We build conveyors and rotary tables for packaging lines. Each driven axis needs one unit: a brushless servo motor on a right-angle gearbox.

1. Volume: 400 units a year.
2. Output: 60 Nm continuous at 300 rpm and 270 Nm for acceleration, both ways, without end stops.
3. Supply: our cabinet's servo drive, 400 V three-phase, gives the motor 2 kW. The cabinet also has 24 V. Position feedback is 5 V RS-422.
4. With the power off, the output must hold 120 Nm.
5. The shaft end takes our hub: bore 28 mm, 20 mm long, 8 mm key, M10 end screw. The hub loads it with up to 2,000 N crosswise.
6. Other machines use other shaft ends, with their own heads on a 200 mm flange: 130 mm register, four M10 on a 165 mm circle. Changing over must not mean draining the oil.
7. The motor must also come off with the oil left in. Its face follows IEC 60072: 130 mm pilot, 165 mm bolt circle, shaft 24 x 50 mm with an 8 mm key.
8. The gearbox bolts to a bed 160 mm wide, 90 mm from the shaft centre, with four M12 on 104 x 186 mm. The bed may be below or above.
9. Room: 640 mm along the motor, 270 mm along the output shaft, 235 mm high. Mass with oil: 55 kg at most.
10. The lines are hosed down: the motor must be IP65. Our cables have M23 plugs, one for power and one for signals, and arrive from the gearbox side.
11. The maker is a gearbox and motor workshop. It cuts and hardens gears but cannot grind tooth flanks, and it can set up only a few dedicated tools.

# The design

**Ten to one, round a corner**

60 Nm at 300 rpm is 1.9 kW, and the drive gives 2 kW, so the gearbox may lose less than 6%. A 3,000 rpm motor of 2 kW gives 6.37 Nm. With a ratio of 10 and 95% efficiency that is 60 Nm at the output, and a motor peak of 28.65 Nm gives 272 Nm.

A worm would turn the corner in one stage, but at about 85% it delivers 1.7 kW. A single bevel pair at 10:1, with a 12-tooth pinion, needs 120 teeth on its wheel. Even at module 2 that is 240 mm across, over the height limit before it has a case. So I take two stages: a bevel pair of 12 and 30 teeth, then a helical pair of 16 and 64.

The bevel pair goes first. There its teeth carry 28.65 Nm / 16.9 mm = 1.7 kN at the peak. As the last stage, the same wheel would see 270 Nm / 42 mm = 6.4 kN, on the mesh that is most sensitive to position.

The intermediate shaft then carries up to 28.65 x 2.5 = 72 Nm. On the helical pinion's 16.4 mm pitch radius that makes 4.4 kN. Over a 32 mm face at module 2 it is 68 MPa before the tooth form factor, or about 200 MPa with a factor of 3. Doubled for shock and uneven contact it is 400 MPa, and case-hardened 16MnCr5 bears about 600 MPa reversed. Flank pressure is then some 1,200 of 1,500 MPa, and the bevel teeth are loaded less. All flanks are cut to size before hardening, with 0.1 mm backlash in the bevel pair and 0.08 mm off each helical gear to absorb the quench. The price is noise, and play at the output.

**A shaft end that changes with the oil in**

A solid output shaft would be stiffer, but changing it means opening the gear room. I use a hollow shaft with a 32 mm bore and a lip seal at each end, and a separate plug-in shaft. One M10 bolt and an end washer draw its collar against the hollow shaft. Undo them and the shaft comes out, while both oil seals stay in place.

The hub's 2,000 N acts 155 mm from the middle of the gearbox. Where the plug-in shaft enters the hollow one, 65 mm from the middle, the moment is 2,000 x 90 mm = 180 Nm. On 32 mm diameter that gives 56 MPa, or 92 MPa with the peak torque, and the root of the 28 mm stub sees 109 MPa. Tripled for keyway and sharp corners that is 330 MPa, against a fatigue strength of about 400 MPa for tempered 42CrMo4. With the pressure centres of the 32010 tapered bearings about 34 mm either side of the middle, the nearer one takes 2,000 x 189 / 68 = 5.6 kN from the hub.

The 80 mm key between the two shafts bears at 80 MPa at the peak (16.9 kN on 70 x 3 mm). The output wheel is pressed on with 0.04 mm. At about 30 MPa over 52 x 30 mm and a friction of 0.1 that holds some 380 Nm, and its key is the reserve.

The 200 mm flange is a separate casting on the left cover, with the 130 mm register and the 165 mm circle. For this machine a blackened C45 disc closes it and carries an outer seal on the shaft's 40 mm collar. The disc has a grooved hub of 90 mm.

**The case and the way in**

At 400 a year the large pieces are sand castings in grey iron: case, two side covers, adapter and output flange. They need patterns but no dies, and only the working faces are machined. Both side covers are one part, turned over. Each is bored for both shafts in one clamping with its spigot, and the opposite openings of the case are finished in line, which keeps the shafts parallel.

The big openings are 136 mm, so the output wheel, 134.4 mm over its teeth, passes with 0.8 mm all round. The bevel wheel, 99 mm across, cannot pass the 64 mm opening. The intermediate shaft therefore enters through the big one and moves over.

The feet are 14 mm thick and tapped M12, because a nut has no room beside the wall. They are alike on top and underside. The flange rim hangs 10 mm below the foot face, but it starts 89 mm from the middle and the bed ends at 80.

**Joining the motor**

A flexible coupling needs a second hub of about 50 mm and a gap, some 65 mm in all, which uses up the length. Instead the motor shaft slides into the bevel pinion's hollow tail. That bore is blind, so no oil can follow it.

The pinion runs in two 32008 bearings, back to back in the adapter. One shim sets the mesh and another the preload, with the nut drawn tight. The cartridge is finished on the bench. Its seal runs on a hardened ring, and a 5 mm weep hole drains the space between this seal and the motor's.

**The motor**

The frame is 140 mm square. With a 70 mm stator bore and a 100 mm stack, the rated torque needs 8.3 kPa of shear in the air gap and the peak 37 kPa. Each tooth has 22 turns of two 1.0 mm wires, which at 7.14 A is 4.5 A/mm². I estimate 0.96 Nm/A, still to be tested. Twelve teeth and eight poles cog 24 times a turn, every 15°, so the two rotor cores stand 7.5° apart to cancel most of it.

The laminations are stamped, as there are 200 in each motor, and the end insulators are moulded. Those are the dedicated tools, with the housing's extrusion die. Front flange, rear shield and lid are milled from 6061 plate.

The stack is shrunk into the 6063 housing with 0.18 mm. Aluminium outgrows steel by that much on 120 mm over 130 K, so it grips up to 150 °C, and a key takes the torque beyond that.

For holding, a brake on the output would need 120 Nm; on the motor it needs 12. I fit a bought 18 Nm permanent magnet brake that closes without current. Its gap is only 0.3 mm, and over 60 K the housing outgrows the shaft by about 0.12 mm. So the rear bearing, beside the brake and the encoder, locates the rotor, and the front one floats on a wave spring.

**Wires**

Two M23 elbow receptacles stand on the rear shield and face the gearbox. Phase leads pass one window in the shield's web; brake and temperature leads pass the other. Each group has a keyed plug, so the shield comes off without cutting a wire. A magnet on the shaft end turns under an angle sensor on a round board, which sends the RS-422 signals.

**Order of assembly**

The intermediate shaft goes in first, then the output shaft is wound into mesh. The left cover follows, and the right cover closes the case. The pinion cartridge is turned into mesh and doweled, then flange, plug-in shaft and disc go on. In the motor, the brake gap is set with a feeler while rotor and shield are still outside the stator. The finished motor slides into the pinion and takes four bolts.

**Check against the brief**

- Continuous 60 Nm at 300 rpm: not shown yet, as 6.37 x 10 x 0.95 = 60.5 Nm rests on an assumed efficiency. Gear, bearing and seal losses have to be summed before release; below 94.2% the drive must give more than 2 kW. Efficiency and motor heating are to be tested. It turns both ways without end stops.
- Peak 270 Nm: met in the gears, to be tested in the motor at the same assumed 95%, missed at the hub key for constant reversing. The key bears on 20 x 3 mm, so 19.3 kN gives 321 MPa, against 71 MPa at 60 Nm. A machine that reverses at the peak all day must also clamp its hub, and braking at the peak counts as reversing. Its 20 mm are your measure, so I have to ask: can the hubs for such machines be clamping ones?
- Crosswise 2,000 N: met in shaft stress; bearing life to be confirmed on the real duty.
- Holding: met, 18 x 10 = 180 Nm against 120, which leaves a third for heat and wear.
- Hub seat: met, 28 x 20 mm with an 8 mm key and an M10 end thread.
- Supply and feedback: met in voltage, with a 400 V winding and a 24 V brake. The peak draws 33.2 A: can your drive give that, or must it be larger? The model shows the encoder board bare, so its 5 V RS-422 circuit has to be checked before release.
- Shaft end and motor changed with the oil in: met, as all oil seals stay in place.
- IEC face and flange: met, 130 mm pilot and register, 165 mm circles, shaft 24 x 50 mm with an 8 mm key.
- Bed: met, below and above, at 90 mm with M12 on 104 x 186 mm. The cap on the spare input bore is a rimless one, pressed in flush, as a rim would stand 2.5 mm proud and need an opening in a bed above. The cable receptacles reach 20 mm past the upper foot face, so under such a bed the motor is bolted on half a turn round, with its receptacles below. The model that follows shows it as for a bed below.
- Room: met, 578 x 244 x 210 mm of 640 x 270 x 235.
- Mass: met, about 46 to 48 kg dry plus a litre of oil, against 55 kg; to be weighed.
- IP65: to be tested. O-rings close the housing and lid. The motor's lip seal runs at 4.7 m/s on 30 mm, which would wear an unhardened shaft, so its seat is induction hardened to about 55 HRC. It is ground to 29.96 mm, slightly smaller than the front bearing's journal, as the bearing is pressed on over it and would score it. That adds an operation to the shaft. I also pack the seal with grease, and still expect wear there first.
- M23 plugs from the gearbox side: met.
- Volume and tooling: met, with three dies or moulds beside the casting patterns. Noise from the unground teeth is to be tested.

The model has the keyed shaft end alone, without a clamping hub. Your answer on the hub holds up only the machines that reverse at the peak.

design.py (build123d, millimetres) builds the pieces and their assembly, and ends with product, the parts list, where each made piece names the folder of its shop programs. Its other words: bodies: what moves as one, the first standing still; joins: how the copies of a body hold; joints: a tree, each at 0 in the pose drawn; couples: gears, screws, belts and cables; cables: drawn only; order: each copy with the way it comes from, and how far; show: about six seconds of the product at work; stands: false if it is held, hung or bolted down; mounted: what a wall, door or bench holds; in_place: wound, tied or threaded where it sits; carries: the load of its use; yearly: how many are made in a year; spec: the ratings, loads, sizes and flows of such a product; drives: what moves each axis; tools: tool points with their payload. Part 1 of 3:

FILE: design.py
"""Brushless servo motor, frame 140, on a two-stage bevel-helical reducer, size 90, with flange and plug-in shaft."""
from functools import cache
from math import acos, asin, atan, cos, degrees, hypot, pi, radians, sin, tan

from build123d import *


# ---------------------------------------------------------------- fits and threads
AXIS_HEIGHT = 100
SEAT, BALL_SEAT = 0.01, 0.005  # on the radius of a journal: m6 for tapered rollers, k5 for balls
CUP_GRIP = 0.015  # off the radius of a cup's seat in the adapter, N7; in the side covers the cups are a push fit, H7
TIGHT = 0.02  # on the radius of a press fit
SHRINK = 0.09  # on the radius of the stator: the aluminium housing grips it up to 150 C
SLIP = 0.02  # off the radius of a sliding seat
PILOT_SLIP = 0.035  # off the radius of a flange's spigot, f7
LEAD_IN = 0.5
EDGE_BREAK = 0.3  # on the cut edges that a hand meets; where the mill cuts it, it is left out of the solid
DRAFT = tan(radians(1.5))
PITCH = {3: 0.5, 4: 0.7, 5: 0.8, 6: 1, 8: 1.25, 10: 1.5, 12: 1.75}
TAP_DRILL = {3: 2.5, 4: 3.3, 5: 4.2, 6: 5, 8: 6.8, 10: 8.5, 12: 10.2}
CLEAR = {3: 3.4, 4: 4.5, 5: 5.5, 6: 6.6, 8: 9, 10: 11}
DRILL_POINT = 140
DOWEL_D = 6
SHIM = 0.5
UP, DOWN = (Align.CENTER, Align.CENTER, Align.MIN), (Align.CENTER, Align.CENTER, Align.MAX)
O_CORD, O_GROOVE_W, O_GROOVE_DEPTH = 2, 2.8, 1.6

# Bearings and lip seals: bore, outside, width, and the width of a tapered bearing's cup
OUTPUT_BEARING = (50, 80, 20, 15.5)
MIDDLE_BEARING = (25, 52, 16.25, 13)
PINION_BEARING = (40, 68, 19, 14.5)
FRONT_BEARING = (30, 62, 16)
REAR_BEARING = (20, 47, 14)
OUTPUT_SEAL, PINION_SEAL, MOTOR_SEAL, DISC_SEAL = (50, 75, 7), (45, 72, 8), (30, 47, 7), (40, 62, 8)

# Parallel keys DIN 6885: width, height, length, depth in the shaft, depth in the hub
WHEEL_KEY = (14, 9, 28, 5.5, 3.8)
BEVEL_KEY = (8, 7, 18, 4, 3.3)
LONG_KEY = (10, 8, 80, 5, 3.3)
MOTOR_KEY = (8, 7, 32, 4, 3.3)
BRAKE_KEY = (6, 6, 22, 3.5, 2.8)
STUB_KEY = (8, 7, 25, 4, 3.3)
STATOR_KEY = (5, 5, 99, 3, 2.3)  # key steel DIN 6880, with end play between the end insulators


def polar(radius, angle, centre=(0, 0)):
    return centre[0] + radius * cos(radians(angle)), centre[1] + radius * sin(radians(angle))


def corners(x, y):
    return [(x, y), (-x, y), (-x, -y), (x, -y)]


def radii(part):
    """Inner radius, outer radius and width of a bearing or seal."""
    return part[0] / 2, part[1] / 2, part[2]


# ---------------------------------------------------------------- case: x along the output shaft, y toward the motor
SHAFT_HEIGHT = 90  # from a shaft to the faces beside it
CENTRES = 82  # from the output shaft to the intermediate shaft
INPUT_FACE = CENTRES + SHAFT_HEIGHT
FOOT_X, FOOT_T = 63.5, 14
FOOT_THREAD, FOOT_TAP_DEPTH = 12, 18  # the foot holes are tapped through, as a nut has no room beside the wall
FOOT_HOLE_X, FOOT_HOLE_OUT = 52, 52
FOOT_HOLES = [(x, y) for y in (-FOOT_HOLE_OUT, CENTRES + FOOT_HOLE_OUT) for x in (-FOOT_HOLE_X, FOOT_HOLE_X)]
FOOT_EDGE, FOOT_KNEE_X = 29, 50  # a foot's inner edge from its shaft, and where that edge turns off at 45 degrees
CORNER_Y, CORNER_Z, CORNER_TAPER = 5.5, 7.5, 0.05
WALL_X, SEAT_X, RIB_X, LIP_Z, POCKET, CAST_FILLET = 47, 48, 12, 65, 8, 3
PAD_HALF, PAD_CORNER = 41, 8
CAP_BORE, CAP_HOLE_OFFSET, CAP_HOLE_DEPTH = 62, 27, 16
CAP_HOLES = [(x, CENTRES + y) for x, y in corners(CAP_HOLE_OFFSET, CAP_HOLE_OFFSET)]
ROOM_X, ROOM_WALL, FAR_WALL, SEAT_RING_X, TOP_BOSS_Z, INPUT_BOSS = 38, 15, 9, 31, 68, 24  # the gear room
# The openings take the covers' spigots, H7; each is finished in line with the one opposite
BIG_OPENING, SMALL_OPENING, OPENING_STOCK, SEAT_CLEAR_R = 68, 32, 2.5, 83
OPENING = (BIG_OPENING, SMALL_OPENING, 9.5)  # both radii and that of the waist
INPUT_BORE, INPUT_BORE_DEPTH, INPUT_SCREW_DEPTH = 80, 32, 18
INPUT_SCREWS, INPUT_DOWEL, DOWEL_DEPTH = corners(34, 34), (19, -41), 10
PLUG_THREAD, PLUG_PITCH, PLUG_SPOT_D, PLUG_FACE_X, PLUG_DEPTH = 10, 1, 16, 46.5, 12
BREATHER_AT, END_PLUG_AT = (79, 58), (-69, -62)  # the end plug drains a unit that stands with its motor up
LEVEL_AT, DRAIN_AT = (137, -8), (85, -71)  # the oil floods the adapter's lower channel, and drains at the floor of the gear room
OIL_PLUGS = [LEVEL_AT, END_PLUG_AT, DRAIN_AT]
LUG_AT, LUG_TAP_DEPTH, LUG_BOSS_X = (112, 60), 13, 26

# ---------------------------------------------------------------- side cover: x toward the motor, z outward from its seat
COVER_BIG_R, COVER_SMALL_R, COVER_RAISED_R = 80, 46, 63
# The covers are bedded in liquid sealant, and the gears run in oil up to the level plug; neither is drawn
COVER_RIM, COVER_SPOT, COVER_SPOT_D, COVER_FACE, COVER_BOSS, COVER_BOSS_D = 5, 4.5, 14, 9, 15, 84
# On its inner side stand the two bearing hubs, and a spigot whose big round centres it in the case and whose small one clocks it
COVER_HUB, COVER_HUBS = 13, (57, 30.5, 9)
COVER_SPIGOT, COVER_SPIGOTS = 5, (BIG_OPENING - SLIP, SMALL_OPENING - PILOT_SLIP, 8.5)
RIM_CIRCLE, NOSE_CIRCLE, COVER_TAP_DEPTH = 74.5, 39, 9
RIM_BOLTS = [polar(RIM_CIRCLE, 42 + 60 * k) for k in range(5)]
NOSE_BOLTS = [polar(NOSE_CIRCLE, a, (CENTRES, 0)) for a in (65, 115, 245, 295)]
JACK_HOLES = [polar(RIM_CIRCLE, 252), polar(NOSE_CIRCLE, 0, (CENTRES, 0))]  # two of its own bolts press a cover off
FLANGE_CIRCLE, FLANGE_TAP_DEPTH = 50.5, 15
FLANGE_SCREWS = [polar(FLANGE_CIRCLE, a) for a in (60, 120, 240, 300)]
FLANGE_DOWEL = polar(FLANGE_CIRCLE, 42)
OUTPUT_CONE_X, MIDDLE_CONE_X = 32, 32  # the inner faces of the bearings
OUTPUT_FLOOR = OUTPUT_CONE_X + OUTPUT_BEARING[2] + SHIM - SEAT_X
MIDDLE_FLOOR = MIDDLE_CONE_X + MIDDLE_BEARING[2] + SHIM - SEAT_X
# Room for the cages behind the cups, Da and Ca of 32010 X and 30205
OUTPUT_RELIEF_D, OUTPUT_SEAL_Z, MIDDLE_RELIEF_D, MIDDLE_RELIEF_FLOOR = 72, COVER_BOSS - OUTPUT_SEAL[2], 45, 3.5

# ---------------------------------------------------------------- helical pair
# The flanks of all four gears are cut to size before hardening, with backlash for the quench, and not ground or lapped
MODULE, PRESSURE_ANGLE, PINION_TEETH, WHEEL_TEETH, SHIFT, BACKLASH = 2, 20, 16, 64, 0.2, 0.08
HELIX = degrees(acos(MODULE * (PINION_TEETH + WHEEL_TEETH) / 2 / CENTRES))
WHEEL_FACE, PINION_FACE = 32, 36
MESH_X = -MIDDLE_CONE_X + PINION_FACE / 2
WHEEL_BORE, WHEEL_HUB_R, WHEEL_RIM_R, WHEEL_DISH, DISH_FILLET = 52, 38, 56, 10, 3


def pitch_radius(teeth):
    return teeth * MODULE / 2 / cos(radians(HELIX))


PINION_TIP = pitch_radius(PINION_TEETH) + MODULE * (1 + SHIFT)
WHEEL_TIP = pitch_radius(WHEEL_TEETH) + MODULE * (1 - SHIFT)
WHEEL_PROFILE = [(WHEEL_BORE / 2, -WHEEL_FACE / 2, 1), (WHEEL_TIP, -WHEEL_FACE / 2), (WHEEL_TIP, WHEEL_FACE / 2), (WHEEL_BORE / 2, WHEEL_FACE / 2, 1)]

# ---------------------------------------------------------------- spiral bevel pair, each about its cone's apex
BEVEL_MODULE, BEVEL_FACE, SPIRAL, BEVEL_BACKLASH = 3.25, 14, 30, 0.1
# teeth, addendum, dedendum, start of the root's round (all in modules), profile shift, hand
BEVEL_PINION = (12, 1.05, 0.75, 0.55, 0.25, -1)
BEVEL_WHEEL = (30, 0.55, 1.25, 1.05, -0.25, 1)
HEEL = BEVEL_MODULE * hypot(BEVEL_PINION[0], BEVEL_WHEEL[0]) / 2
TOE = HEEL - BEVEL_FACE


def cone_angle(gear, height=0):
    """Half angle of the cone that lies so many modules above the pitch cone."""
    return asin(gear[0] * BEVEL_MODULE / 2 / HEEL) + atan(height * BEVEL_MODULE / HEEL)


def on_cone(gear, distance, height):
    angle = cone_angle(gear, height)
    return distance * sin(angle), distance * cos(angle)


BEVEL_BORE, BEVEL_HUB_R, BEVEL_HUB_FRONT, BEVEL_WEB, BEVEL_BACK = 28, 21, 10, 19, 29
WHEEL_TOE, WHEEL_HEEL = on_cone(BEVEL_WHEEL, TOE, BEVEL_WHEEL[1]), on_cone(BEVEL_WHEEL, HEEL, BEVEL_WHEEL[1])
BEVEL_DISH_R = WHEEL_TOE[0] - (BEVEL_WEB - WHEEL_TOE[1]) * tan(radians(30))
BEVEL_WHEEL_PROFILE = [
    (BEVEL_BORE / 2, BEVEL_HUB_FRONT, 1), (BEVEL_HUB_R, BEVEL_HUB_FRONT, LEAD_IN), (BEVEL_HUB_R, BEVEL_WEB), (BEVEL_DISH_R, BEVEL_WEB),
    WHEEL_TOE, WHEEL_HEEL, (WHEEL_HEEL[0], BEVEL_BACK, 1), (BEVEL_HUB_R, BEVEL_BACK), (BEVEL_HUB_R, MIDDLE_CONE_X, LEAD_IN), (BEVEL_BORE / 2, MIDDLE_CONE_X, 1)]

# Bevel pinion shaft: its hollow tail, F7, takes the motor shaft 24 j6 x 50 of IEC 60072
MOTOR_SHAFT_D, MOTOR_SHAFT_L = 24, 50
TAIL_BORE_R = MOTOR_SHAFT_D / 2 + 0.015
NECK_R, NECK_START, COLLAR_R, COLLAR_START, COLLAR_END = 15, 50.5, 23.5, 54.5, 57
# The shim behind the head sets the mesh; the one behind the spacer sets the preload, with the nut drawn tight
CUP_SHOULDER_L, NUT_PITCH, NUT_D, NUT_W = 23, 1.5, 58, 14
FIRST_CONE = COLLAR_END + SHIM
FIRST_CUP = FIRST_CONE + PINION_BEARING[2]
SECOND_CUP = FIRST_CUP + CUP_SHOULDER_L
SECOND_CONE = SECOND_CUP + PINION_BEARING[2]
SEAL_RACE = (PINION_BEARING[0], PINION_SEAL[0], 17)  # the seal runs on a hardened ring between bearing and nut, so the thread stays soft
NUT_Z = SECOND_CONE + SEAL_RACE[2]
PINION_TAIL, TAIL_FLOOR, CHIP_GROOVE, CHIP_GROOVE_R = 152, 105, (110, 116), 15.8
NUT_THREAD, THREAD_RELIEF_R, THREAD_RELIEF_W = (NUT_Z - 1, PINION_TAIL), 18.9, 2.5
JOURNAL_R = PINION_BEARING[0] / 2 + SEAT
PINION_NOSE = on_cone(BEVEL_PINION, TOE, BEVEL_PINION[1])
BEVEL_PINION_PROFILE = [
    (0, PINION_NOSE[1]), PINION_NOSE, on_cone(BEVEL_PINION, HEEL, BEVEL_PINION[1]), (NECK_R, NECK_START), (NECK_R, COLLAR_START),
    (COLLAR_R, COLLAR_START), (COLLAR_R, COLLAR_END), (JOURNAL_R, COLLAR_END), (JOURNAL_R, NUT_THREAD[0] - THREAD_RELIEF_W),
    (PINION_BEARING[0] / 2, NUT_THREAD[0]), (PINION_BEARING[0] / 2, PINION_TAIL, 1),
    (TAIL_BORE_R, PINION_TAIL, LEAD_IN), (TAIL_BORE_R, CHIP_GROOVE[1]), (CHIP_GROOVE_R, CHIP_GROOVE[1]), (CHIP_GROOVE_R, CHIP_GROOVE[0]),
    (TAIL_BORE_R, CHIP_GROOVE[0]), (TAIL_BORE_R, TAIL_FLOOR), (0, TAIL_FLOOR)]

MIDDLE_END, MIDDLE_R = 48, MIDDLE_BEARING[0] / 2 + SEAT
TEETH_END = MESH_X + PINION_FACE / 2
BEVEL_KEY_X = (BEVEL_HUB_FRONT + MIDDLE_CONE_X) / 2
MIDDLE_PROFILE = [
    (0, -MIDDLE_END), (MIDDLE_R, -MIDDLE_END, 1), (MIDDLE_R, -MIDDLE_CONE_X), (PINION_TIP, -MIDDLE_CONE_X), (PINION_TIP, TEETH_END),
    (BEVEL_BORE / 2 + TIGHT, TEETH_END), (BEVEL_BORE / 2 + TIGHT, MIDDLE_CONE_X - 0.5, LEAD_IN), (MIDDLE_R, MIDDLE_CONE_X - 0.5),
    (MIDDLE_R, MIDDLE_END, 1), (0, MIDDLE_END)]
HOLLOW_END, HOLLOW_BORE, HOLLOW_COLLAR_R, HOLLOW_R = 65, 32, 28.5, OUTPUT_BEARING[0] / 2 + SEAT
HOLLOW_PROFILE = [
    (HOLLOW_BORE / 2, -HOLLOW_END, 1), (HOLLOW_R, -HOLLOW_END, 1), (HOLLOW_R, 0.5 - OUTPUT_CONE_X), (WHEEL_BORE / 2 + TIGHT, 2 - OUTPUT_CONE_X),
    (WHEEL_BORE / 2 + TIGHT, MESH_X + WHEEL_FACE / 2), (HOLLOW_COLLAR_R, MESH_X + WHEEL_FACE / 2), (HOLLOW_COLLAR_R, OUTPUT_CONE_X),
    (HOLLOW_R, OUTPUT_CONE_X), (HOLLOW_R, HOLLOW_END, 1), (HOLLOW_BORE / 2, HOLLOW_END, 1)]
# bore, outside, length
WHEEL_SPACER = (WHEEL_BORE + 0.2, 62, MESH_X - WHEEL_FACE / 2 + OUTPUT_CONE_X)
BEVEL_SPACER = (BEVEL_BORE + 0.2, 36, BEVEL_HUB_FRONT - TEETH_END)
PINION_SPACER = (PINION_BEARING[0] + 0.2, 46, CUP_SHOULDER_L - SHIM)
END_WASHER_R, END_WASHER_T, END_PILOT_R, END_PILOT_L = 25, 5, HOLLOW_BORE / 2 - 0.1, 2.5
END_WASHER_PROFILE = [
    (CLEAR[10] / 2, 0, LEAD_IN), (END_WASHER_R, 0, LEAD_IN), (END_WASHER_R, END_WASHER_T, LEAD_IN), (END_PILOT_R, END_WASHER_T),
    (END_PILOT_R, END_WASHER_T + END_PILOT_L, LEAD_IN), (CLEAR[10] / 2, END_WASHER_T + END_PILOT_L, LEAD_IN)]
STUB_D, STUB_ROOT, STUB_TIP, PLUG_END, PLUG_TAP_DEPTH = 28, -145, -165, 62, 18
# The stub's key bears over the whole stub: its square end lies at the tip, its round end in the collar
STUB_KEY_X = STUB_TIP + STUB_KEY[2] / 2
PLUG_PROFILE = [
    (0, STUB_TIP), (STUB_D / 2, STUB_TIP, LEAD_IN), (STUB_D / 2, STUB_ROOT), (DISC_SEAL[0] / 2, STUB_ROOT, 1), (DISC_SEAL[0] / 2, -HOLLOW_END),
    (HOLLOW_BORE / 2 - SLIP, -HOLLOW_END), (HOLLOW_BORE / 2 - SLIP, PLUG_END, 1), (0, PLUG_END)]

# ---------------------------------------------------------------- output flange and disc: IEC flange 200, register 130, holes on 165
FLANGE_R, REGISTER_R, REGISTER_DEPTH, PILOT_L, BOLT_CIRCLE = 100, 65, 4.5, 3.5, 165
FLANGE_BOLTS = [polar(BOLT_CIRCLE / 2, 45 + 90 * k) for k in range(4)]
FLANGE_L, FLANGE_T = 43, 11
FLANGE_NECK = ((55, 61), (63, 70))  # half width over the flats, and radius: at the case and at the plate
FLANGE_FLOOR, BELL_R, COUNTERBORE_D = 12, (50, 57), 14
SPOT_DEPTH, FLANGE_SPOT_D, ADAPTER_SPOT_D = 0.5, 22, 25
FLANGE_BORE = [
    (COVER_BOSS_D / 2 + LEAD_IN, 0), (COVER_BOSS_D / 2, LEAD_IN), (COVER_BOSS_D / 2, FLANGE_FLOOR), (BELL_R[0], FLANGE_FLOOR), (BELL_R[1], FLANGE_L - REGISTER_DEPTH),
    (REGISTER_R, FLANGE_L - REGISTER_DEPTH), (REGISTER_R, FLANGE_L - LEAD_IN), (REGISTER_R + LEAD_IN, FLANGE_L)]
DISC_T, HUB_R, HUB_END, HUB_GROOVE, HUB_GROOVE_R, DISC_BORE_R = 18, 45, 40, (29, 34), 43, 21
DISC_RECESS, HUB_RECESS = (59, 9), (33, 27)  # radius and floor
DISC_PROFILE = [
    (DISC_RECESS[0], -PILOT_L, LEAD_IN), (REGISTER_R - PILOT_SLIP, -PILOT_L, LEAD_IN), (REGISTER_R - PILOT_SLIP, 0), (FLANGE_R, 0, LEAD_IN), (FLANGE_R, DISC_T, 1), (HUB_R, DISC_T),
    (HUB_R, HUB_GROOVE[0], EDGE_BREAK), (HUB_GROOVE_R, HUB_GROOVE[0]), (HUB_GROOVE_R, HUB_GROOVE[1]), (HUB_R, HUB_GROOVE[1], EDGE_BREAK), (HUB_R, HUB_END, 1.5),
    (DISC_SEAL[1] / 2, HUB_END, LEAD_IN), (DISC_SEAL[1] / 2, HUB_END - DISC_SEAL[2]), (DISC_BORE_R, HUB_END - DISC_SEAL[2]),
    (DISC_BORE_R, HUB_RECESS[1]), HUB_RECESS, (HUB_RECESS[0], DISC_RECESS[1]), DISC_RECESS]

# ---------------------------------------------------------------- adapter: z from the case's input face toward the motor
FRAME, FRAME_CHAMFER, FRAME_RADIUS = 140, 7, 14
ADAPTER_L, ADAPTER_T = 67, 12
ADAPTER_NECK = ((48, 59), (52, 64))
ADAPTER_RIB_T, ADAPTER_RIB_TOP = 6, (66, 69)
SPIGOT_L, SPIGOT_GROOVE, SPIGOT_R = 30, -10, INPUT_BORE / 2 - SLIP
ADAPTER_SCREW_SEAT, ADAPTER_SEAL_Z, ADAPTER_SHOULDER_R = 14, 35, 30
# A channel below and one above lead the oil behind the cups to the space between them, and back from the seal
OIL_CHANNEL_W, OIL_CHANNEL_R, OIL_GROOVE, OIL_GROOVE_R, SEAL_STOP_R = 10, 36, (25, 31), 37, 35
WEEP_D, WEEP_Z, WEEP_DEPTH = 5, 61, 36  # drains the room between the pinion's seal and the motor's
PINION_CUP_R = PINION_BEARING[1] / 2 - CUP_GRIP
MOTOR_REGISTER_R = REGISTER_R + 0.01  # H7, for the motor's pilot 130 j6 of IEC 60072
ADAPTER_BORE = [
    (PINION_CUP_R + 1, -SPIGOT_L), (PINION_CUP_R, 1 - SPIGOT_L), (PINION_CUP_R, FIRST_CUP - SHAFT_HEIGHT),
    (ADAPTER_SHOULDER_R, FIRST_CUP - SHAFT_HEIGHT), (ADAPTER_SHOULDER_R, SECOND_CUP - SHAFT_HEIGHT), (PINION_CUP_R, SECOND_CUP - SHAFT_HEIGHT),
    (PINION_CUP_R, OIL_GROOVE[0] - 0.5), (SEAL_STOP_R, OIL_GROOVE[0] + 1), (SEAL_STOP_R, ADAPTER_SEAL_Z), (PINION_SEAL[1] / 2, ADAPTER_SEAL_Z),
    (PINION_SEAL[1] / 2, ADAPTER_L - REGISTER_DEPTH - 1), (PINION_SEAL[1] / 2 + 1, ADAPTER_L - REGISTER_DEPTH), (MOTOR_REGISTER_R, ADAPTER_L - REGISTER_DEPTH),
    (MOTOR_REGISTER_R, ADAPTER_L - LEAD_IN), (MOTOR_REGISTER_R + LEAD_IN, ADAPTER_L)]

# ---------------------------------------------------------------- lug: x from its bolt toward its eye, z toward the case
LUG_T, LUG_W, LUG_L, LUG_EYE_D, LUG_JOGGLE, LUG_ANGLE, LUG_BEND_R, LUG_FLAT = 3, 18, 38, 7, 9, 35, 3, 10
STANDOFF_L, STANDOFF_DEPTH = 16, 12  # with its bolt eased, the lug swings aside from the breather
LUG_X = PLUG_FACE_X + STANDOFF_L + LUG_T

# ---------------------------------------------------------------- motor: z from its flange face rearward, y up
FRONT_T, HOUSING_L, SHIELD_L, LID_T = 13, 178, 40, 8
SHIELD_Z = FRONT_T + HOUSING_L
LID_Z = SHIELD_Z + SHIELD_L
FIN_GROOVES = [(18.25 + 5.5 * k, 7 if k < 4 else 3) for k in range(5)]  # middle and depth
FIN_GAP, NOTCH, NOTCH_R, RELIEF_R, RELIEF_L, RELIEF_CONE = 3.5, 55, 9, 17, 30, 60
TIE_SCREWS, TIE_SEAT, TIE_HEAD_D = corners(58, 36), 11, 10
FRONT_REGISTER_R, REAR_REGISTER_R, MOTOR_SPIGOT_L, MOTOR_GROOVE, STATOR_RELIEF_R, STATOR_RELIEF_W = 59, 62.5, 7, 2, 62.5, 3
# Stator and rotor
STATOR_R, STATOR_BORE_R, YOKE_R, TOOTH_TIP_R, TOOTH_W, SLOT_MOUTH, SLOTS = 60, 35, 52.5, 38, 9, 3, 12
STACK_Z, LAMINATION_T, LAMINATIONS, STATOR_KEY_TURN = 45, 0.5, 200, 45
STACK_L = LAMINATION_T * LAMINATIONS
LINER_T, WEDGE_T, SEPARATOR_T, SEPARATOR_OVER = 0.3, 0.5, 0.5, 8
INSULATOR_R, INSULATOR_T, INSULATOR_CROWN = (35.5, 58.5), 3, 1.5  # the end insulators shut the key in; liners and wedges run on through them
COIL_SECTIONS, COIL_END, STAR_RING = ((39, 10), (50, 12.9)), 12, (48, 55, 3)  # radius and half width of a coil; radii and height of the ring
LEAD_R = (STAR_RING[0] + STAR_RING[1]) / 2
POLES, SKEW, CORE_FLAT, CORE_BORE, CORE_HOLE_D, CORE_HOLE_R = 8, 7.5, 30, 35, 6, 24.5
CORE_HOLES = [polar(CORE_HOLE_R, SKEW / 2 + side * 90 + turn * 180 / POLES) for side in (1, -1) for turn in (1, -1)]
MAGNET_W, MAGNET_T, MAGNET_EDGE, BAND_T = 22, 3.9, 1.2, 0.3
# The front bearing floats on a wave spring
FRONT_BEARING_Z, FRONT_HUB_R, FRONT_HUB_END, FRONT_DISH_R, FRONT_DISH_Z = 12, 37, 29, 54, 10
WAVE_SPRING = (52, 61.5, 2)  # inside, outside, fitted height
SHAFT_CLIP, BRAKE_CLIP = (28.6, 3.5, 1.5, 5), (19, 2.6, 1.2, 4)  # DIN 471: groove, width at the back, thickness, width at the lugs
SPRING_FLOOR, FRONT_SHOULDER_Z = FRONT_BEARING_Z - WAVE_SPRING[2], FRONT_BEARING_Z + FRONT_BEARING[2]
MOTOR_SEAL_FLOOR, SEAL_SHOULDER_R, CLIP_PLAY = 7.5, 20.5, 0.1
FRONT_PROFILE = [
    (MOTOR_SEAL[1] / 2, -PILOT_L, LEAD_IN), (REGISTER_R, -PILOT_L, LEAD_IN), (REGISTER_R, FRONT_T), (FRONT_REGISTER_R - PILOT_SLIP, FRONT_T),
    (FRONT_REGISTER_R - PILOT_SLIP, FRONT_T + MOTOR_SPIGOT_L, 1), (FRONT_HUB_R, FRONT_T + MOTOR_SPIGOT_L), (FRONT_HUB_R, FRONT_HUB_END, LEAD_IN),
    (FRONT_BEARING[1] / 2, FRONT_HUB_END, LEAD_IN), (FRONT_BEARING[1] / 2, SPRING_FLOOR), (SEAL_SHOULDER_R, SPRING_FLOOR), (SEAL_SHOULDER_R, MOTOR_SEAL_FLOOR),
    (MOTOR_SEAL[1] / 2, MOTOR_SEAL_FLOOR)]
REAR_STEP = HOUSING_L - MOTOR_SPIGOT_L - 1
HOUSING_BORE = [
    (FRONT_REGISTER_R + 1, 0), (FRONT_REGISTER_R, 1), (FRONT_REGISTER_R, STACK_Z - FRONT_T), (STATOR_R, STACK_Z - FRONT_T), (STATOR_R, REAR_STEP - 1),
    (STATOR_R + 1, REAR_STEP), (REAR_REGISTER_R, REAR_STEP), (REAR_REGISTER_R, HOUSING_L - 1), (REAR_REGISTER_R + 1, HOUSING_L)]
# Rear shield, z from the housing's end
SHIELD_RECESS_R, WEB_FRONT, WEB_BACK, CHAMBER_R, SHIELD_HUB_R, BOARD_Z, SHIELD_BORE_R = 58, 3, 9, 58, 31, 29, 19.5
REAR_BEARING_Z = 1  # it locates the rotor: it stands out of the web into the brake's yoke, which it centres and which clamps it
REAR_FLOOR = REAR_BEARING_Z + REAR_BEARING[2]
SHIELD_BORE = [
    (SHIELD_RECESS_R, -MOTOR_SPIGOT_L), (SHIELD_RECESS_R, WEB_FRONT), (REAR_BEARING[1] / 2 + LEAD_IN, WEB_FRONT), (REAR_BEARING[1] / 2, WEB_FRONT + LEAD_IN),
    (REAR_BEARING[1] / 2, REAR_FLOOR), (SHIELD_BORE_R, REAR_FLOOR), (SHIELD_BORE_R, SHIELD_L)]
SOCKET_X, SOCKET_Z = 20, 20
# Each receptacle has the M23 flange 26 x 26 with four M3 on 19.8
SOCKET_FLANGE, SOCKET_FLANGE_T, SOCKET_HOLE_D, SOCKET_HOLE_DEPTH, SOCKET_PILOT_L, SOCKET_TAP_DEPTH = 26, 3, 18, 22, 3, 6.5
SOCKET_SCREWS = corners(9.9, 9.9)
WINDOW_R, WINDOW_ANGLES, WINDOW_L, WINDOW_W, GROMMET_T, EARTH_AT = 50, (300, 235), 23, 11, 1.5, (-8, 47)
# The plugs of phases, brake and temperature sensor, which pass the windows: length, width, height
PHASE_PLUG, BRAKE_PLUG, SENSOR_PLUG, PLUG_WALL = (16, 16, 6), (12, 7, 4), (10, 5, 3), 1
TERMINAL_T, LOCK_WASHER_4 = 0.8, (4.3, 8, 0.5)
BRAKE_SCREWS = [polar(38, 90 + 120 * k) for k in range(3)]
BOARD_R, BOARD_T, BOARD_HOLE_D, BOARD_TAP_DEPTH = 30, 1.6, 3.2, 5.5
BOARD_TURN, BOARD_PLUG_R = 20, 25  # its plug looks toward the signal receptacle
BOARD_HOLES, BOARD_SCREWS = ([polar(25, turn + 30 + 120 * k) for k in range(3)] for turn in (0, BOARD_TURN))
LID_SCREWS, LID_TAP_DEPTH, LID_SEAT, LID_HEAD_D, LID_EDGE = corners(58, 58), 10, 4, 8, 3
LID_POCKET_R, LID_POCKET, LID_GROOVE_R = 56, 3, 59.3
# The brake's gap is set with a feeler before the rotor goes into the stator, by moving shim leaves from one side of the rear bearing to the other
BRAKE_R, BRAKE_L, BRAKE_GAP, BRAKE_BORE, BRAKE_SHIM, ARMATURE_Z = 45, 27, 0.3, REAR_BEARING[0], (20.1, 28, SHIM), 161
REAR_JOURNAL_Z = SHIELD_Z + REAR_BEARING_Z
BRAKE_HUB_L = REAR_JOURNAL_Z - SHIM - ARMATURE_Z
BRAKE_KEY_Z, BRAKE_CLIP_Z = ARMATURE_Z + BRAKE_HUB_L / 2, REAR_JOURNAL_Z + REAR_BEARING[2] + SHIM
SHAFT_END, SHAFT_COLLAR_R, MOTOR_KEY_Z = BRAKE_CLIP_Z + 3.5, 20, -24
# The seal's seat is induction hardened to 55 HRC and ground, and the front bearing passes over it; it ends in the circlip's groove
SEAL_SEAT_R, SEAL_SEAT_END = MOTOR_SEAL[0] / 2 - SLIP, FRONT_BEARING_Z - SHAFT_CLIP[2] / 2
CARRIER_SHANK, CARRIER_HEAD, SENSOR_MAGNET = (8, 10), (12, 7), (6, 3)  # diameter and length
MOTOR_SHAFT_PROFILE = [
    (0, -MOTOR_SHAFT_L), (MOTOR_SHAFT_D / 2, -MOTOR_SHAFT_L, 1), (MOTOR_SHAFT_D / 2, 0), (SEAL_SEAT_R, 0, LEAD_IN),
    (SEAL_SEAT_R, SEAL_SEAT_END), (FRONT_BEARING[0] / 2 + BALL_SEAT, SEAL_SEAT_END),
    (FRONT_BEARING[0] / 2 + BALL_SEAT, FRONT_SHOULDER_Z), (SHAFT_COLLAR_R, FRONT_SHOULDER_Z), (SHAFT_COLLAR_R, STACK_Z), (CORE_BORE / 2 + TIGHT, STACK_Z),
    (CORE_BORE / 2 + TIGHT, STACK_Z + STACK_L), (CORE_BORE / 2 - 1, STACK_Z + STACK_L + 3), (CORE_BORE / 2 - 1, ARMATURE_Z),
    (BRAKE_BORE / 2 + BALL_SEAT, ARMATURE_Z), (BRAKE_BORE / 2 + BALL_SEAT, SHAFT_END, LEAD_IN), (0, SHAFT_END)]
# inner radius, start and width of the circlip grooves
SHAFT_GROOVES = [(SHAFT_CLIP[0] / 2, FRONT_BEARING_Z - SHAFT_CLIP[2] - CLIP_PLAY, SHAFT_CLIP[2] + CLIP_PLAY), (BRAKE_CLIP[0] / 2, BRAKE_CLIP_Z, BRAKE_CLIP[2] + CLIP_PLAY)]
CARRIER_PROFILE = [
    (0, -CARRIER_SHANK[1]), (CARRIER_SHANK[0] / 2 - SLIP, -CARRIER_SHANK[1], LEAD_IN), (CARRIER_SHANK[0] / 2 - SLIP, 0), (CARRIER_HEAD[0] / 2, 0),
    (CARRIER_HEAD[0] / 2, CARRIER_HEAD[1], LEAD_IN), (SENSOR_MAGNET[0] / 2 + 0.05, CARRIER_HEAD[1]),
    (SENSOR_MAGNET[0] / 2 + 0.05, CARRIER_HEAD[1] - SENSOR_MAGNET[1]), (0, CARRIER_HEAD[1] - SENSOR_MAGNET[1])]
CARRIER_HOLE_DEPTH = CARRIER_SHANK[1] + 3
# M23 elbow receptacles
ELBOW_R, ELBOW_AXIS, ELBOW_NOSE, ELBOW_RING, ELBOW_MOUTH, MOUTH_D, MOUTH_BORE, INSERT_T, SWIVEL = 13, 27, 19, 26, 41, 23, 20, 5, -6
ELBOW_TAIL, ELBOW_TAPER_Y, ELBOW_TOP, ELBOW_COLUMN_R, ELBOW_FLUTES, FLUTE_R = 13, 1, 5, 10.5, (-2.5, 2.5), 0.7
POWER_PINS = [polar(5.5, a) for a in (0, 60, 120, 180)]
BRAKE_PINS = [polar(6.5, a) for a in (225, 255, 285, 315)]
SIGNAL_PINS = [polar(6.8, 90 + 360 * k / 11) for k in range(11)] + [polar(3.4, 90 + 72 * k) for k in range(5)] + [(0, 0)]
SENSOR, SENSOR_SLEEVE, SENSOR_ANGLE = (8, 3, 2), (14, 5, 4), 212
LABEL_W, LABEL_L, LABEL_T, LABEL_Z = 22, 64, 0.2, (48, 113)


# ================================================================ shared features
def chamfered(profile):
    """The corners (r, z) of a turned profile; a third number breaks that corner by so much."""
    points = []
    for before, corner, after in zip(profile[-1:] + profile, profile, profile[1:] + profile[:1]):
        here = Vector(*corner[:2])
        if len(corner) == 2:
            points.append(corner)
        else:
            points += [tuple(here + (Vector(*other[:2]) - here).normalized() * corner[2])[:2] for other in (before, after)]
    return points


def section(profile):
    """The half section of a turned piece, to be revolved about Z."""
    with BuildSketch(Plane.XZ) as half:
        with BuildLine():
            Polyline(*chamfered(profile), close=True)
        make_face()
    return half.sketch


def bore_section(bore):
    return section([(0, bore[0][1]), *bore, (0, bore[-1][1])])


def band_section(inner, outer, start, width):
    return section([(inner, start), (outer, start), (outer, start + width), (inner, start + width)])


def ring_profile(bore, outside, length, edge=LEAD_IN):
    return [(bore / 2, 0, edge), (outside / 2, 0, edge), (outside / 2, length, edge), (bore / 2, length, edge)]


def point_length(d):
    return d / 2 / tan(radians(DRILL_POINT / 2))


@cache
def blind_hole(d, depth, drill, drill_depth):
    """A hole down from z = 0, tapped or reamed to d, with the drilled hole and its point below."""
    with BuildPart() as hole:
        revolve(section([(0, 0), (d / 2, 0), (d / 2, -depth), (drill / 2, -depth), (drill / 2, -drill_depth), (0, -drill_depth - point_length(drill))]), Axis.Z)
    return hole.part


def tapped(size, depth):
    return blind_hole(size, depth, TAP_DRILL[size], depth + 2 * PITCH[size])


def reamed(d, depth):
    return blind_hole(d, depth, d - 0.2, depth + 1)


def key_outline(key, radius, z, side=1):
    """A keyway's outline on its floor, in a shaft along Z; it opens toward +x, or -x."""
    with BuildSketch(Plane((side * (radius - key[3]), 0, z), x_dir=(0, 0, 1), z_dir=(side, 0, 0))) as outline:
        SlotOverall(key[2], key[0])
    return outline.sketch


def hub_keyway(key, bore, z):
    with BuildSketch(Plane.XY.offset(z)) as outline:
        Rectangle(bore / 2 + key[4], key[0], align=(Align.MIN, Align.CENTER))
    return outline.sketch


def outline_on(plane, points):
    with BuildSketch(plane) as outline:
        with BuildLine():
            Polyline(*points, close=True)
        make_face()
    return outline.sketch


def eight(big, small, start, end, taper):
    """Two cones side by side, on the output and intermediate axes, that narrow by taper from start to end."""
    with BuildPart() as pair:
        for x, r in ((0, big), (CENTRES, small)):
            with Locations((x, 0, 0)):
                add(Solid.revolve(section([(0, start), (r, start), (r - taper, end), (0, end)]).face(), 360, Axis.Z))
    return pair.part


def eight_outline(sizes, more=0):
    """Two circles on the output and intermediate axes, joined by a round waist; more grows it all round."""
    big, small, waist = sizes
    with BuildSketch() as outline:
        Circle(big + more)
        with Locations((CENTRES, 0)):
            Circle(small + more)
        fillet(outline.vertices().filter_by(lambda v: abs(v.Y) > 1), waist - more)
    return outline.sketch


def tangent(radius, angle, way=1):
    """A place on a circle about Z, with its x along the circle: anticlockwise (1) or clockwise (-1)."""
    return Rot(0, 0, angle) * Pos(radius, 0, 0) * Rot(0, 0, 90 * way)


def flatted_neck(sizes, length, below=0):
    """A cone with four flats, from z = 0 up to length; below lengthens it at its small end."""
    (flat, radius), (top_flat, top_radius) = sizes
    flat, radius = flat - (top_flat - flat) * below / length, radius - (top_radius - radius) * below / length
    with BuildPart() as neck:
        for z, half in ((-below, flat), (length, top_flat)):
            with BuildSketch(Plane.XY.offset(z)):
                Rectangle(2 * half, 2 * half)
        loft()
        revolve(bore_section([(radius, -below), (top_radius, length)]), Axis.Z, mode=Mode.INTERSECT)
    return neck.part


def frame_outline(grow=0):
    """The motor's square with its corners cut off."""
    with BuildSketch() as square:
        Rectangle(FRAME + 2 * grow, FRAME + 2 * grow)
        chamfer(square.vertices(), FRAME_CHAMFER + 0.6 * grow)
    return square.sketch


# ================================================================ case
def side_plane(side, x):
    """Looking at the right (1) or left (-1) side from outside; the left cover is the right one turned over."""
    return Plane((side * x, 0, 0), x_dir=(0, 1, 0), z_dir=(side, 0, 0))


INPUT_PLANE = Plane((0, INPUT_FACE, 0), x_dir=(-1, 0, 0), z_dir=(0, 1, 0))


def rounded_box(x0, x1, y0, y1, half_z):
    """A pocket that opens toward +x, with draft and round corners."""
    with BuildPart() as pocket:
        for x in (x0, x1):
            more = (x - x0) * DRAFT
            with BuildSketch(Plane.YZ.offset(x)), Locations(((y0 + y1) / 2, 0)):
                Rectangle(y1 - y0 + 2 * more, 2 * (half_z + more))
        loft()
        fillet(pocket.edges(), CAST_FILLET)
    return pocket.part


def top_pocket():
    """The pocket between rib, feet and the pad of the spare input."""
    floor, near, far, pad = SHAFT_HEIGHT - POCKET, -FOOT_EDGE, CENTRES + FOOT_EDGE, CENTRES - PAD_HALF
    knee, out = FOOT_KNEE_X, FOOT_X + 6
    plan = [(RIB_X, near + (knee - RIB_X) * DRAFT), (knee, near), (out, near), (out, far), (knee, far), (PAD_HALF, far - (knee - PAD_HALF) * DRAFT),
            (PAD_HALF, pad + PAD_CORNER), (PAD_HALF - PAD_CORNER, pad), (RIB_X, pad - (PAD_HALF - PAD_CORNER - RIB_X) * DRAFT)]
    with BuildPart() as pocket:
        with BuildSketch(Plane.XY.offset(floor - 5)) as outline:
            Polygon(*plan, align=None)
            fillet(outline.vertices().filter_by(lambda v: v.X < PAD_HALF + 1), CAST_FILLET + 1)
        extrude(amount=25)
        split(bisect_by=Plane((RIB_X, 0, floor), z_dir=(DRAFT, 0, 1)))
        fillet([e for e in pocket.faces().sort_by(Axis.Z)[0].edges() if e.center().X < out - 1], CAST_FILLET)
    return pocket.part


@cache
def case_outside(stock=0):
    """The outside of the case, parted at x = 0; stock is left on the faces that are machined."""
    def outline(x):
        more = stock and stock + (FOOT_X - x) * DRAFT
        reach = SHAFT_HEIGHT + more
        slope = CORNER_Z / CORNER_Y
        cut = CORNER_Y + x * CORNER_TAPER + more * (1 + 1 / slope)
        half = [(reach, reach - cut * slope), (reach - cut, reach)]
        half = [(y, -z) for y, z in half[::-1]] + half
        return outline_on(Plane.YZ.offset(x), [(CENTRES + y, z) for y, z in half] + [(-y, z) for y, z in half[::-1]])

    body, out, turn = SHAFT_HEIGHT - POCKET, FOOT_X + 10, FOOT_X + 10 - FOOT_KNEE_X
    near, far, lean = -FOOT_EDGE, CENTRES + FOOT_EDGE, (FOOT_KNEE_X - WALL_X) * DRAFT
    waist = [(WALL_X, near + lean), (FOOT_KNEE_X, near), (out, near - turn), (out, far + turn), (FOOT_KNEE_X, far), (WALL_X, far - lean)]
    with BuildPart() as case:
        loft([outline(0), outline(FOOT_X)])
        add([top_pocket(), top_pocket().mirror(Plane.XY)], mode=Mode.SUBTRACT)
        extrude(outline_on(Plane.XY, waist), 100, both=True, mode=Mode.SUBTRACT)
        add(rounded_box(WALL_X, out, -body + 1, CENTRES + body - 1, SHAFT_HEIGHT - FOOT_T), mode=Mode.SUBTRACT)
        add(rounded_box(WALL_X, out, -120, INPUT_FACE + 30, LIP_Z + (WALL_X - RIB_X) * DRAFT), mode=Mode.SUBTRACT)
        add(rounded_box(RIB_X, out, -120, -body, LIP_Z), mode=Mode.SUBTRACT)
        with Locations(side_plane(1, 0)):  # seat of the side cover
            add(eight(COVER_BIG_R, COVER_SMALL_R, WALL_X - 2, SEAT_X + stock, (SEAT_X + stock - WALL_X + 2) * DRAFT))
        mirror(about=Plane.YZ)
    return case.part


def opening(past=0):
    """The opening under a side cover as it is cored, running on by past."""
    return eight(BIG_OPENING - OPENING_STOCK, SMALL_OPENING - OPENING_STOCK, SEAT_RING_X - 1, SEAT_X + past, (SEAT_X + past - SEAT_RING_X + 1) * DRAFT)


@cache
def gear_room(past=0):
    """The room for the gears, with both openings."""
    half, far = SHAFT_HEIGHT - ROOM_WALL, INPUT_FACE - FAR_WALL
    with BuildPart() as room:
        with Locations((0, (far - half) / 2, 0)):
            Box(2 * ROOM_X, far + half, 2 * half)
        with Locations((0, INPUT_FACE, 0)):  # boss of the input bore
            Box(100, 2 * INPUT_BOSS, 94, mode=Mode.SUBTRACT)
        with Locations((0, CENTRES, SHAFT_HEIGHT)):  # boss of the spare input
            Box(100, 2 * PAD_HALF - 6, 2 * (SHAFT_HEIGHT - TOP_BOSS_Z), mode=Mode.SUBTRACT)
        fillet(room.edges(), 2.4)
        with Locations(side_plane(1, 0), side_plane(-1, 0)):  # rings that take the cover bolts
            add(eight(COVER_BIG_R + 2, COVER_SMALL_R + 1, ROOM_X + 1, SEAT_RING_X, 1), mode=Mode.SUBTRACT)
        with Locations(side_plane(1, LUG_BOSS_X)), Locations(LUG_AT):
            Cylinder(10, 20, align=UP, mode=Mode.SUBTRACT)
        with Locations(side_plane(1, 0), side_plane(-1, 0)):
            add(opening(past))
    return room.part


def lead_in(d):
    return Solid.make_cone(d / 2 - 0.5, d / 2 + 1, 1.5, Plane.XY.offset(-1.5))


def make_case():
    with BuildPart() as case:
        add(case_outside())
        add(gear_room(), mode=Mode.SUBTRACT)
        with Locations(INPUT_PLANE):
            Hole(INPUT_BORE / 2, INPUT_BORE_DEPTH)
            add(lead_in(INPUT_BORE), mode=Mode.SUBTRACT)
            with Locations(*INPUT_SCREWS):
                add(tapped(8, INPUT_SCREW_DEPTH), mode=Mode.SUBTRACT)
            with Locations(INPUT_DOWEL):
                add(reamed(DOWEL_D, DOWEL_DEPTH), mode=Mode.SUBTRACT)
        with Locations((0, 0, SHAFT_HEIGHT)):
            with Locations((0, CENTRES)):
                Hole(CAP_BORE / 2, SHAFT_HEIGHT - TOP_BOSS_Z + 1)
                add(lead_in(CAP_BORE - 1), mode=Mode.SUBTRACT)
            with Locations(*CAP_HOLES):
                add(tapped(8, CAP_HOLE_DEPTH), mode=Mode.SUBTRACT)
        with Locations(Plane.XY.offset(SHAFT_HEIGHT), Plane.XY.rotated((0, 180, 0)).offset(SHAFT_HEIGHT)), Locations(*FOOT_HOLES):
            add(tapped(FOOT_THREAD, FOOT_TAP_DEPTH), mode=Mode.SUBTRACT)
        extrude(side_plane(1, 0) * eight_outline(OPENING), SEAT_X, both=True, mode=Mode.SUBTRACT)
        with Locations(side_plane(1, SEAT_X), side_plane(-1, SEAT_X)):
            Cylinder(SEAT_CLEAR_R, FOOT_X - SEAT_X, align=UP, mode=Mode.SUBTRACT)
            add(lead_in(2 * BIG_OPENING - 1), mode=Mode.SUBTRACT)
            with Locations((CENTRES, 0)):
                add(lead_in(2 * SMALL_OPENING - 1), mode=Mode.SUBTRACT)
            with Locations(*RIM_BOLTS, *NOSE_BOLTS):
                add(tapped(6, COVER_TAP_DEPTH), mode=Mode.SUBTRACT)
        with Locations(side_plane(1, PLUG_FACE_X)):
            with Locations(BREATHER_AT, *OIL_PLUGS, LUG_AT):
                Cylinder(PLUG_SPOT_D / 2, 5, align=UP, mode=Mode.SUBTRACT)
            with Locations(BREATHER_AT, *OIL_PLUGS):
                Hole(PLUG_THREAD / 2, PLUG_DEPTH)
            with Locations(LUG_AT):
                add(tapped(8, LUG_TAP_DEPTH), mode=Mode.SUBTRACT)
    return case.part

# ================================================================ other castings
def cover_outside(stock=0):
    with BuildPart() as cover:
        add(eight(COVER_BIG_R, COVER_SMALL_R, -stock, COVER_RIM, (COVER_RIM + stock) * DRAFT))
        add(eight(COVER_RAISED_R + 1, COVER_SMALL_R - 0.5, COVER_RIM, COVER_FACE + stock, (COVER_FACE + stock - COVER_RIM) * 0.2))
        if stock:
            for sizes, depth in ((COVER_SPIGOTS, COVER_SPIGOT + stock), (COVER_HUBS, COVER_HUB)):
                loft([eight_outline(sizes, stock + 3 * depth * DRAFT), eight_outline(sizes, stock).moved(Location((0, 0, -depth)))])
        else:
            extrude(eight_outline(COVER_SPIGOTS), -COVER_SPIGOT, dir=(0, 0, 1))
            chamfer(cover.edges().group_by(Axis.Z)[0], LEAD_IN)
            extrude(eight_outline(COVER_HUBS), -COVER_HUB, dir=(0, 0, 1))
        pilot = COVER_BOSS_D / 2 - PILOT_SLIP  # centres the output flange
        revolve(section([(0, 0), (pilot + 2 * stock, 0), (pilot + stock, COVER_BOSS + stock, LEAD_IN), (0, COVER_BOSS + stock)]), Axis.Z)
    return cover.part


def make_side_cover():
    with BuildPart() as cover:
        add(cover_outside())
        r, relief, seal = OUTPUT_BEARING[1] / 2, OUTPUT_RELIEF_D / 2, OUTPUT_SEAL[1] / 2
        revolve(bore_section([(r + 1, -COVER_HUB), (r, 1 - COVER_HUB), (r, OUTPUT_FLOOR), (relief, OUTPUT_FLOOR), (relief, OUTPUT_SEAL_Z), (seal, OUTPUT_SEAL_Z),
                              (seal, COVER_BOSS - LEAD_IN), (seal + LEAD_IN, COVER_BOSS)]), Axis.Z, mode=Mode.SUBTRACT)
        r, relief = MIDDLE_BEARING[1] / 2, MIDDLE_RELIEF_D / 2
        seat = bore_section([(r + LEAD_IN, -COVER_HUB), (r, LEAD_IN - COVER_HUB), (r, MIDDLE_FLOOR), (relief, MIDDLE_FLOOR), (relief, MIDDLE_RELIEF_FLOOR)])
        revolve(seat.moved(Location((CENTRES, 0))), Axis((CENTRES, 0, 0), (0, 0, 1)), mode=Mode.SUBTRACT)
        with Locations((0, 0, COVER_FACE)):
            with Locations(*RIM_BOLTS):
                CounterBoreHole(CLEAR[6] / 2, COVER_SPOT_D / 2, COVER_FACE - COVER_SPOT, COVER_FACE)
            with Locations(*NOSE_BOLTS):
                Hole(CLEAR[6] / 2, COVER_FACE)
            with Locations(*JACK_HOLES):
                Hole(6 / 2, COVER_FACE)
            with Locations(*FLANGE_SCREWS):
                add(tapped(8, FLANGE_TAP_DEPTH), mode=Mode.SUBTRACT)
            with Locations(FLANGE_DOWEL):
                add(reamed(DOWEL_D, DOWEL_DEPTH), mode=Mode.SUBTRACT)
    return cover.part


def flange_outside(stock=0):
    back = FLANGE_L - FLANGE_T
    with BuildPart() as flange:
        add(flatted_neck(FLANGE_NECK, back, stock))
        rim = [(FLANGE_R + stock, back), (FLANGE_R + 1.2 * stock, FLANGE_L + stock)] if stock else [(FLANGE_R, back), (FLANGE_R, FLANGE_L, LEAD_IN)]
        revolve(section([(0, back), *rim, (0, FLANGE_L + stock)]), Axis.Z)
        fillet([e for e in flange.edges() if abs(e.center().Z - back) < 0.01 and e.length < 100], CAST_FILLET)
    return flange.part


def bell_section(bore):
    """The flange's bore, with the corner of its floor rounded."""
    with BuildSketch(Plane.XZ) as half:
        Polygon((0, bore[0][1]), *bore, (0, bore[-1][1]), align=None)
        fillet(half.vertices().sort_by_distance((BELL_R[0], FLANGE_FLOOR, 0))[0], CAST_FILLET)
    return half.sketch


def make_output_flange():
    with BuildPart() as flange:
        add(flange_outside())
        revolve(bell_section(FLANGE_BORE), Axis.Z, mode=Mode.SUBTRACT)
        with Locations((0, 0, FLANGE_L)):
            with Locations(*FLANGE_BOLTS):
                Hole(CLEAR[10] / 2, FLANGE_T)
            with Locations(*FLANGE_SCREWS):
                CounterBoreHole(CLEAR[8] / 2, COUNTERBORE_D / 2, FLANGE_L - FLANGE_FLOOR, FLANGE_L)
        with Locations((0, 0, FLANGE_L - FLANGE_T + SPOT_DEPTH)), Locations(*FLANGE_BOLTS):
            Cylinder(FLANGE_SPOT_D / 2, 5, align=DOWN, mode=Mode.SUBTRACT)
        with Locations(Plane.XY.rotated((180, 0, 0))), Locations((FLANGE_DOWEL[0], -FLANGE_DOWEL[1])):
            add(reamed(DOWEL_D, DOWEL_DEPTH / 2), mode=Mode.SUBTRACT)
    return flange.part


def adapter_outside(stock=0):
    back = ADAPTER_L - ADAPTER_T
    with BuildPart() as adapter:
        add(flatted_neck(ADAPTER_NECK, back, stock))
        for z, grow in ((back, -ADAPTER_T * DRAFT), (ADAPTER_L + stock, stock * DRAFT)):
            with BuildSketch(Plane.XY.offset(z)):
                add(frame_outline(grow))
        loft()
        fillet([e for e in adapter.edges() if abs(e.center().Z - back) < 0.01 and e.center().length < hypot(back, ADAPTER_NECK[1][1] + 1)], CAST_FILLET)
        for z, top, thick in ((-stock, ADAPTER_RIB_TOP[0], ADAPTER_RIB_T - 1), (back, ADAPTER_RIB_TOP[1], ADAPTER_RIB_T + 1.5)):
            with BuildSketch(Plane.XY.offset(z)):
                SlotOverall(2 * top, thick, rotation=90)
        loft()
        fillet([e for e in adapter.edges() if abs(e.center().X) < ADAPTER_RIB_T and abs(e.center().Y) < ADAPTER_NECK[1][0] and 5 < e.center().Z < back - 5], 2)
        revolve(section([(0, 0), (SPIGOT_R + 1.4 * stock, 0), (SPIGOT_R + stock, -SPIGOT_L - stock, 1), (0, -SPIGOT_L - stock)]), Axis.Z)
    return adapter.part


def make_adapter():
    with BuildPart() as adapter:
        add(adapter_outside())
        revolve(bore_section(ADAPTER_BORE), Axis.Z, mode=Mode.SUBTRACT)
        revolve(band_section(INPUT_BORE / 2 - O_GROOVE_DEPTH, INPUT_BORE / 2, SPIGOT_GROOVE, O_GROOVE_W), Axis.Z, mode=Mode.SUBTRACT)
        revolve(band_section(0, OIL_GROOVE_R, OIL_GROOVE[0], OIL_GROOVE[1] - OIL_GROOVE[0]), Axis.Z, mode=Mode.SUBTRACT)
        with Locations((0, 0, -SPIGOT_L)):
            Box(OIL_CHANNEL_W, 2 * OIL_CHANNEL_R, SPIGOT_L + OIL_GROOVE[0], align=UP, mode=Mode.SUBTRACT)
        with Locations(Plane((0, -FRAME / 2, WEEP_Z), z_dir=(0, -1, 0))):
            Hole(WEEP_D / 2, WEEP_DEPTH)
        with Locations((0, 0, ADAPTER_L)):
            with Locations(*FLANGE_BOLTS):
                Hole(CLEAR[10] / 2, ADAPTER_T)
            with Locations(*INPUT_SCREWS):
                CounterBoreHole(CLEAR[8] / 2, COUNTERBORE_D / 2, ADAPTER_L - ADAPTER_SCREW_SEAT, ADAPTER_L)
            with Locations(INPUT_DOWEL):  # the dowel is driven in once the gears are in mesh
                CounterBoreHole(DOWEL_D / 2, DOWEL_D / 2 + 1, ADAPTER_L - ADAPTER_SCREW_SEAT, ADAPTER_L)
        with Locations((0, 0, ADAPTER_L - ADAPTER_T + SPOT_DEPTH)), Locations(*FLANGE_BOLTS):
            Cylinder(ADAPTER_SPOT_D / 2, 5, align=DOWN, mode=Mode.SUBTRACT)
    return adapter.part


# ================================================================ gears
def helical_teeth(teeth, shift, hand, middle, face):
    """Involute helical teeth along Z; at the middle of the face a tooth lies on +x. hand: 1 right, -1 left."""
    r = pitch_radius(teeth)
    pressure = atan(tan(radians(PRESSURE_ANGLE)) / cos(radians(HELIX)))
    base, tip, root = r * cos(pressure), r + MODULE * (1 + shift), r - MODULE * (1.25 - shift)
    half = (pi / 2 + 2 * shift * tan(radians(PRESSURE_ANGLE))) / teeth - BACKLASH / 2 / r + tan(pressure) - pressure
    start = max(base, root + 0.3 * MODULE)
    flank = [(q, degrees(half - tan(acos(base / q)) + acos(base / q))) for q in (start + (tip - start) * (k / 5) ** 1.5 for k in range(6))]
    twist, pitch = hand * degrees(face * tan(radians(HELIX)) / r), 360 / teeth
    with BuildSketch(Plane.XY.offset(middle - face / 2)) as outline:
        with BuildLine():
            for a in (k * pitch - twist / 2 for k in range(teeth)):
                Spline(*[polar(q, a - h) for q, h in flank])
                ThreePointArc(polar(tip, a - flank[-1][1]), polar(tip, a), polar(tip, a + flank[-1][1]))
                Spline(*[polar(q, a + h) for q, h in flank])
                ThreePointArc(polar(start, a + flank[0][1]), polar(root, a + pitch / 2), polar(start, a + pitch - flank[0][1]))
        make_face()
    return Solid.extrude_linear_with_rotation(outline.sketch.face(), (0, 0, middle - face / 2), (0, 0, face), twist)


def gap_point(gear, distance, height, side):
    """A point of a spiral bevel gear's tooth gap on +x: spherical involute flanks, side 1 or -1, or the gap's middle, side 0."""
    teeth, shift, hand = gear[0], gear[4], gear[5]
    pitch, angle, middle = cone_angle(gear), cone_angle(gear, height), (HEEL + TOE) / 2
    pressure = atan(tan(radians(PRESSURE_ANGLE)) / cos(radians(SPIRAL)))
    base = asin(sin(pitch) * cos(pressure))

    def involute(a):
        return acos(cos(a) / cos(base)) / sin(base) - acos(tan(base) / tan(a)) if a > base else 0

    half = (pi / 2 - 2 * shift * tan(pressure) + BEVEL_BACKLASH / 2 / BEVEL_MODULE * HEEL / distance) / teeth + involute(angle) - involute(pitch)
    turn = hand * tan(radians(SPIRAL)) * (distance - middle) / middle / sin(pitch) + side * half
    return Vector(sin(angle) * cos(turn), sin(angle) * sin(turn), cos(angle)) * distance


GAP_SPAN = (TOE - 4, HEEL + 4)


def gap_section(gear, distance):
    """The tooth gap cut square to its pitch line: one flank from the top down, the root's middle, the other flank."""
    normal = gap_point(gear, distance, 0, 0) / distance

    def in_plane(height, side):
        reach = distance
        for _ in range(12):
            reach *= distance / gap_point(gear, reach, height, side).dot(normal)
        return gap_point(gear, reach, height, side)

    heights = [gear[1] + 0.1 - (gear[1] + 0.1 + gear[3]) * k / 6 for k in range(7)]
    return [in_plane(h, 1) for h in heights], in_plane(-gear[2], 0), [in_plane(h, -1) for h in heights], in_plane(gear[1] + 0.6, 0)


@cache
def tooth_gap(gear):
    wires = []
    for k in range(7):
        left, root, right, above = gap_section(gear, GAP_SPAN[0] + (GAP_SPAN[1] - GAP_SPAN[0]) * k / 6)
        wires.append(Wire([Edge.make_spline(left, parameters=list(range(7))), Edge.make_three_point_arc(left[-1], root, right[-1]),
                           Edge.make_spline(right[::-1], parameters=list(range(7))), Edge.make_three_point_arc(right[0], above, left[0])]))
    return Solid.make_loft(wires)


def make_bevel_pinion():
    with BuildPart() as pinion:
        revolve(section(BEVEL_PINION_PROFILE), Axis.Z)
        revolve(band_section(THREAD_RELIEF_R, COLLAR_R, NUT_THREAD[0] - THREAD_RELIEF_W, THREAD_RELIEF_W), Axis.Z, mode=Mode.SUBTRACT)
        with PolarLocations(0, BEVEL_PINION[0]):
            add(tooth_gap(BEVEL_PINION), mode=Mode.SUBTRACT)
        extrude(hub_keyway(MOTOR_KEY, MOTOR_SHAFT_D, CHIP_GROOVE[1]), PINION_TAIL - CHIP_GROOVE[1], mode=Mode.SUBTRACT)
    return pinion.part
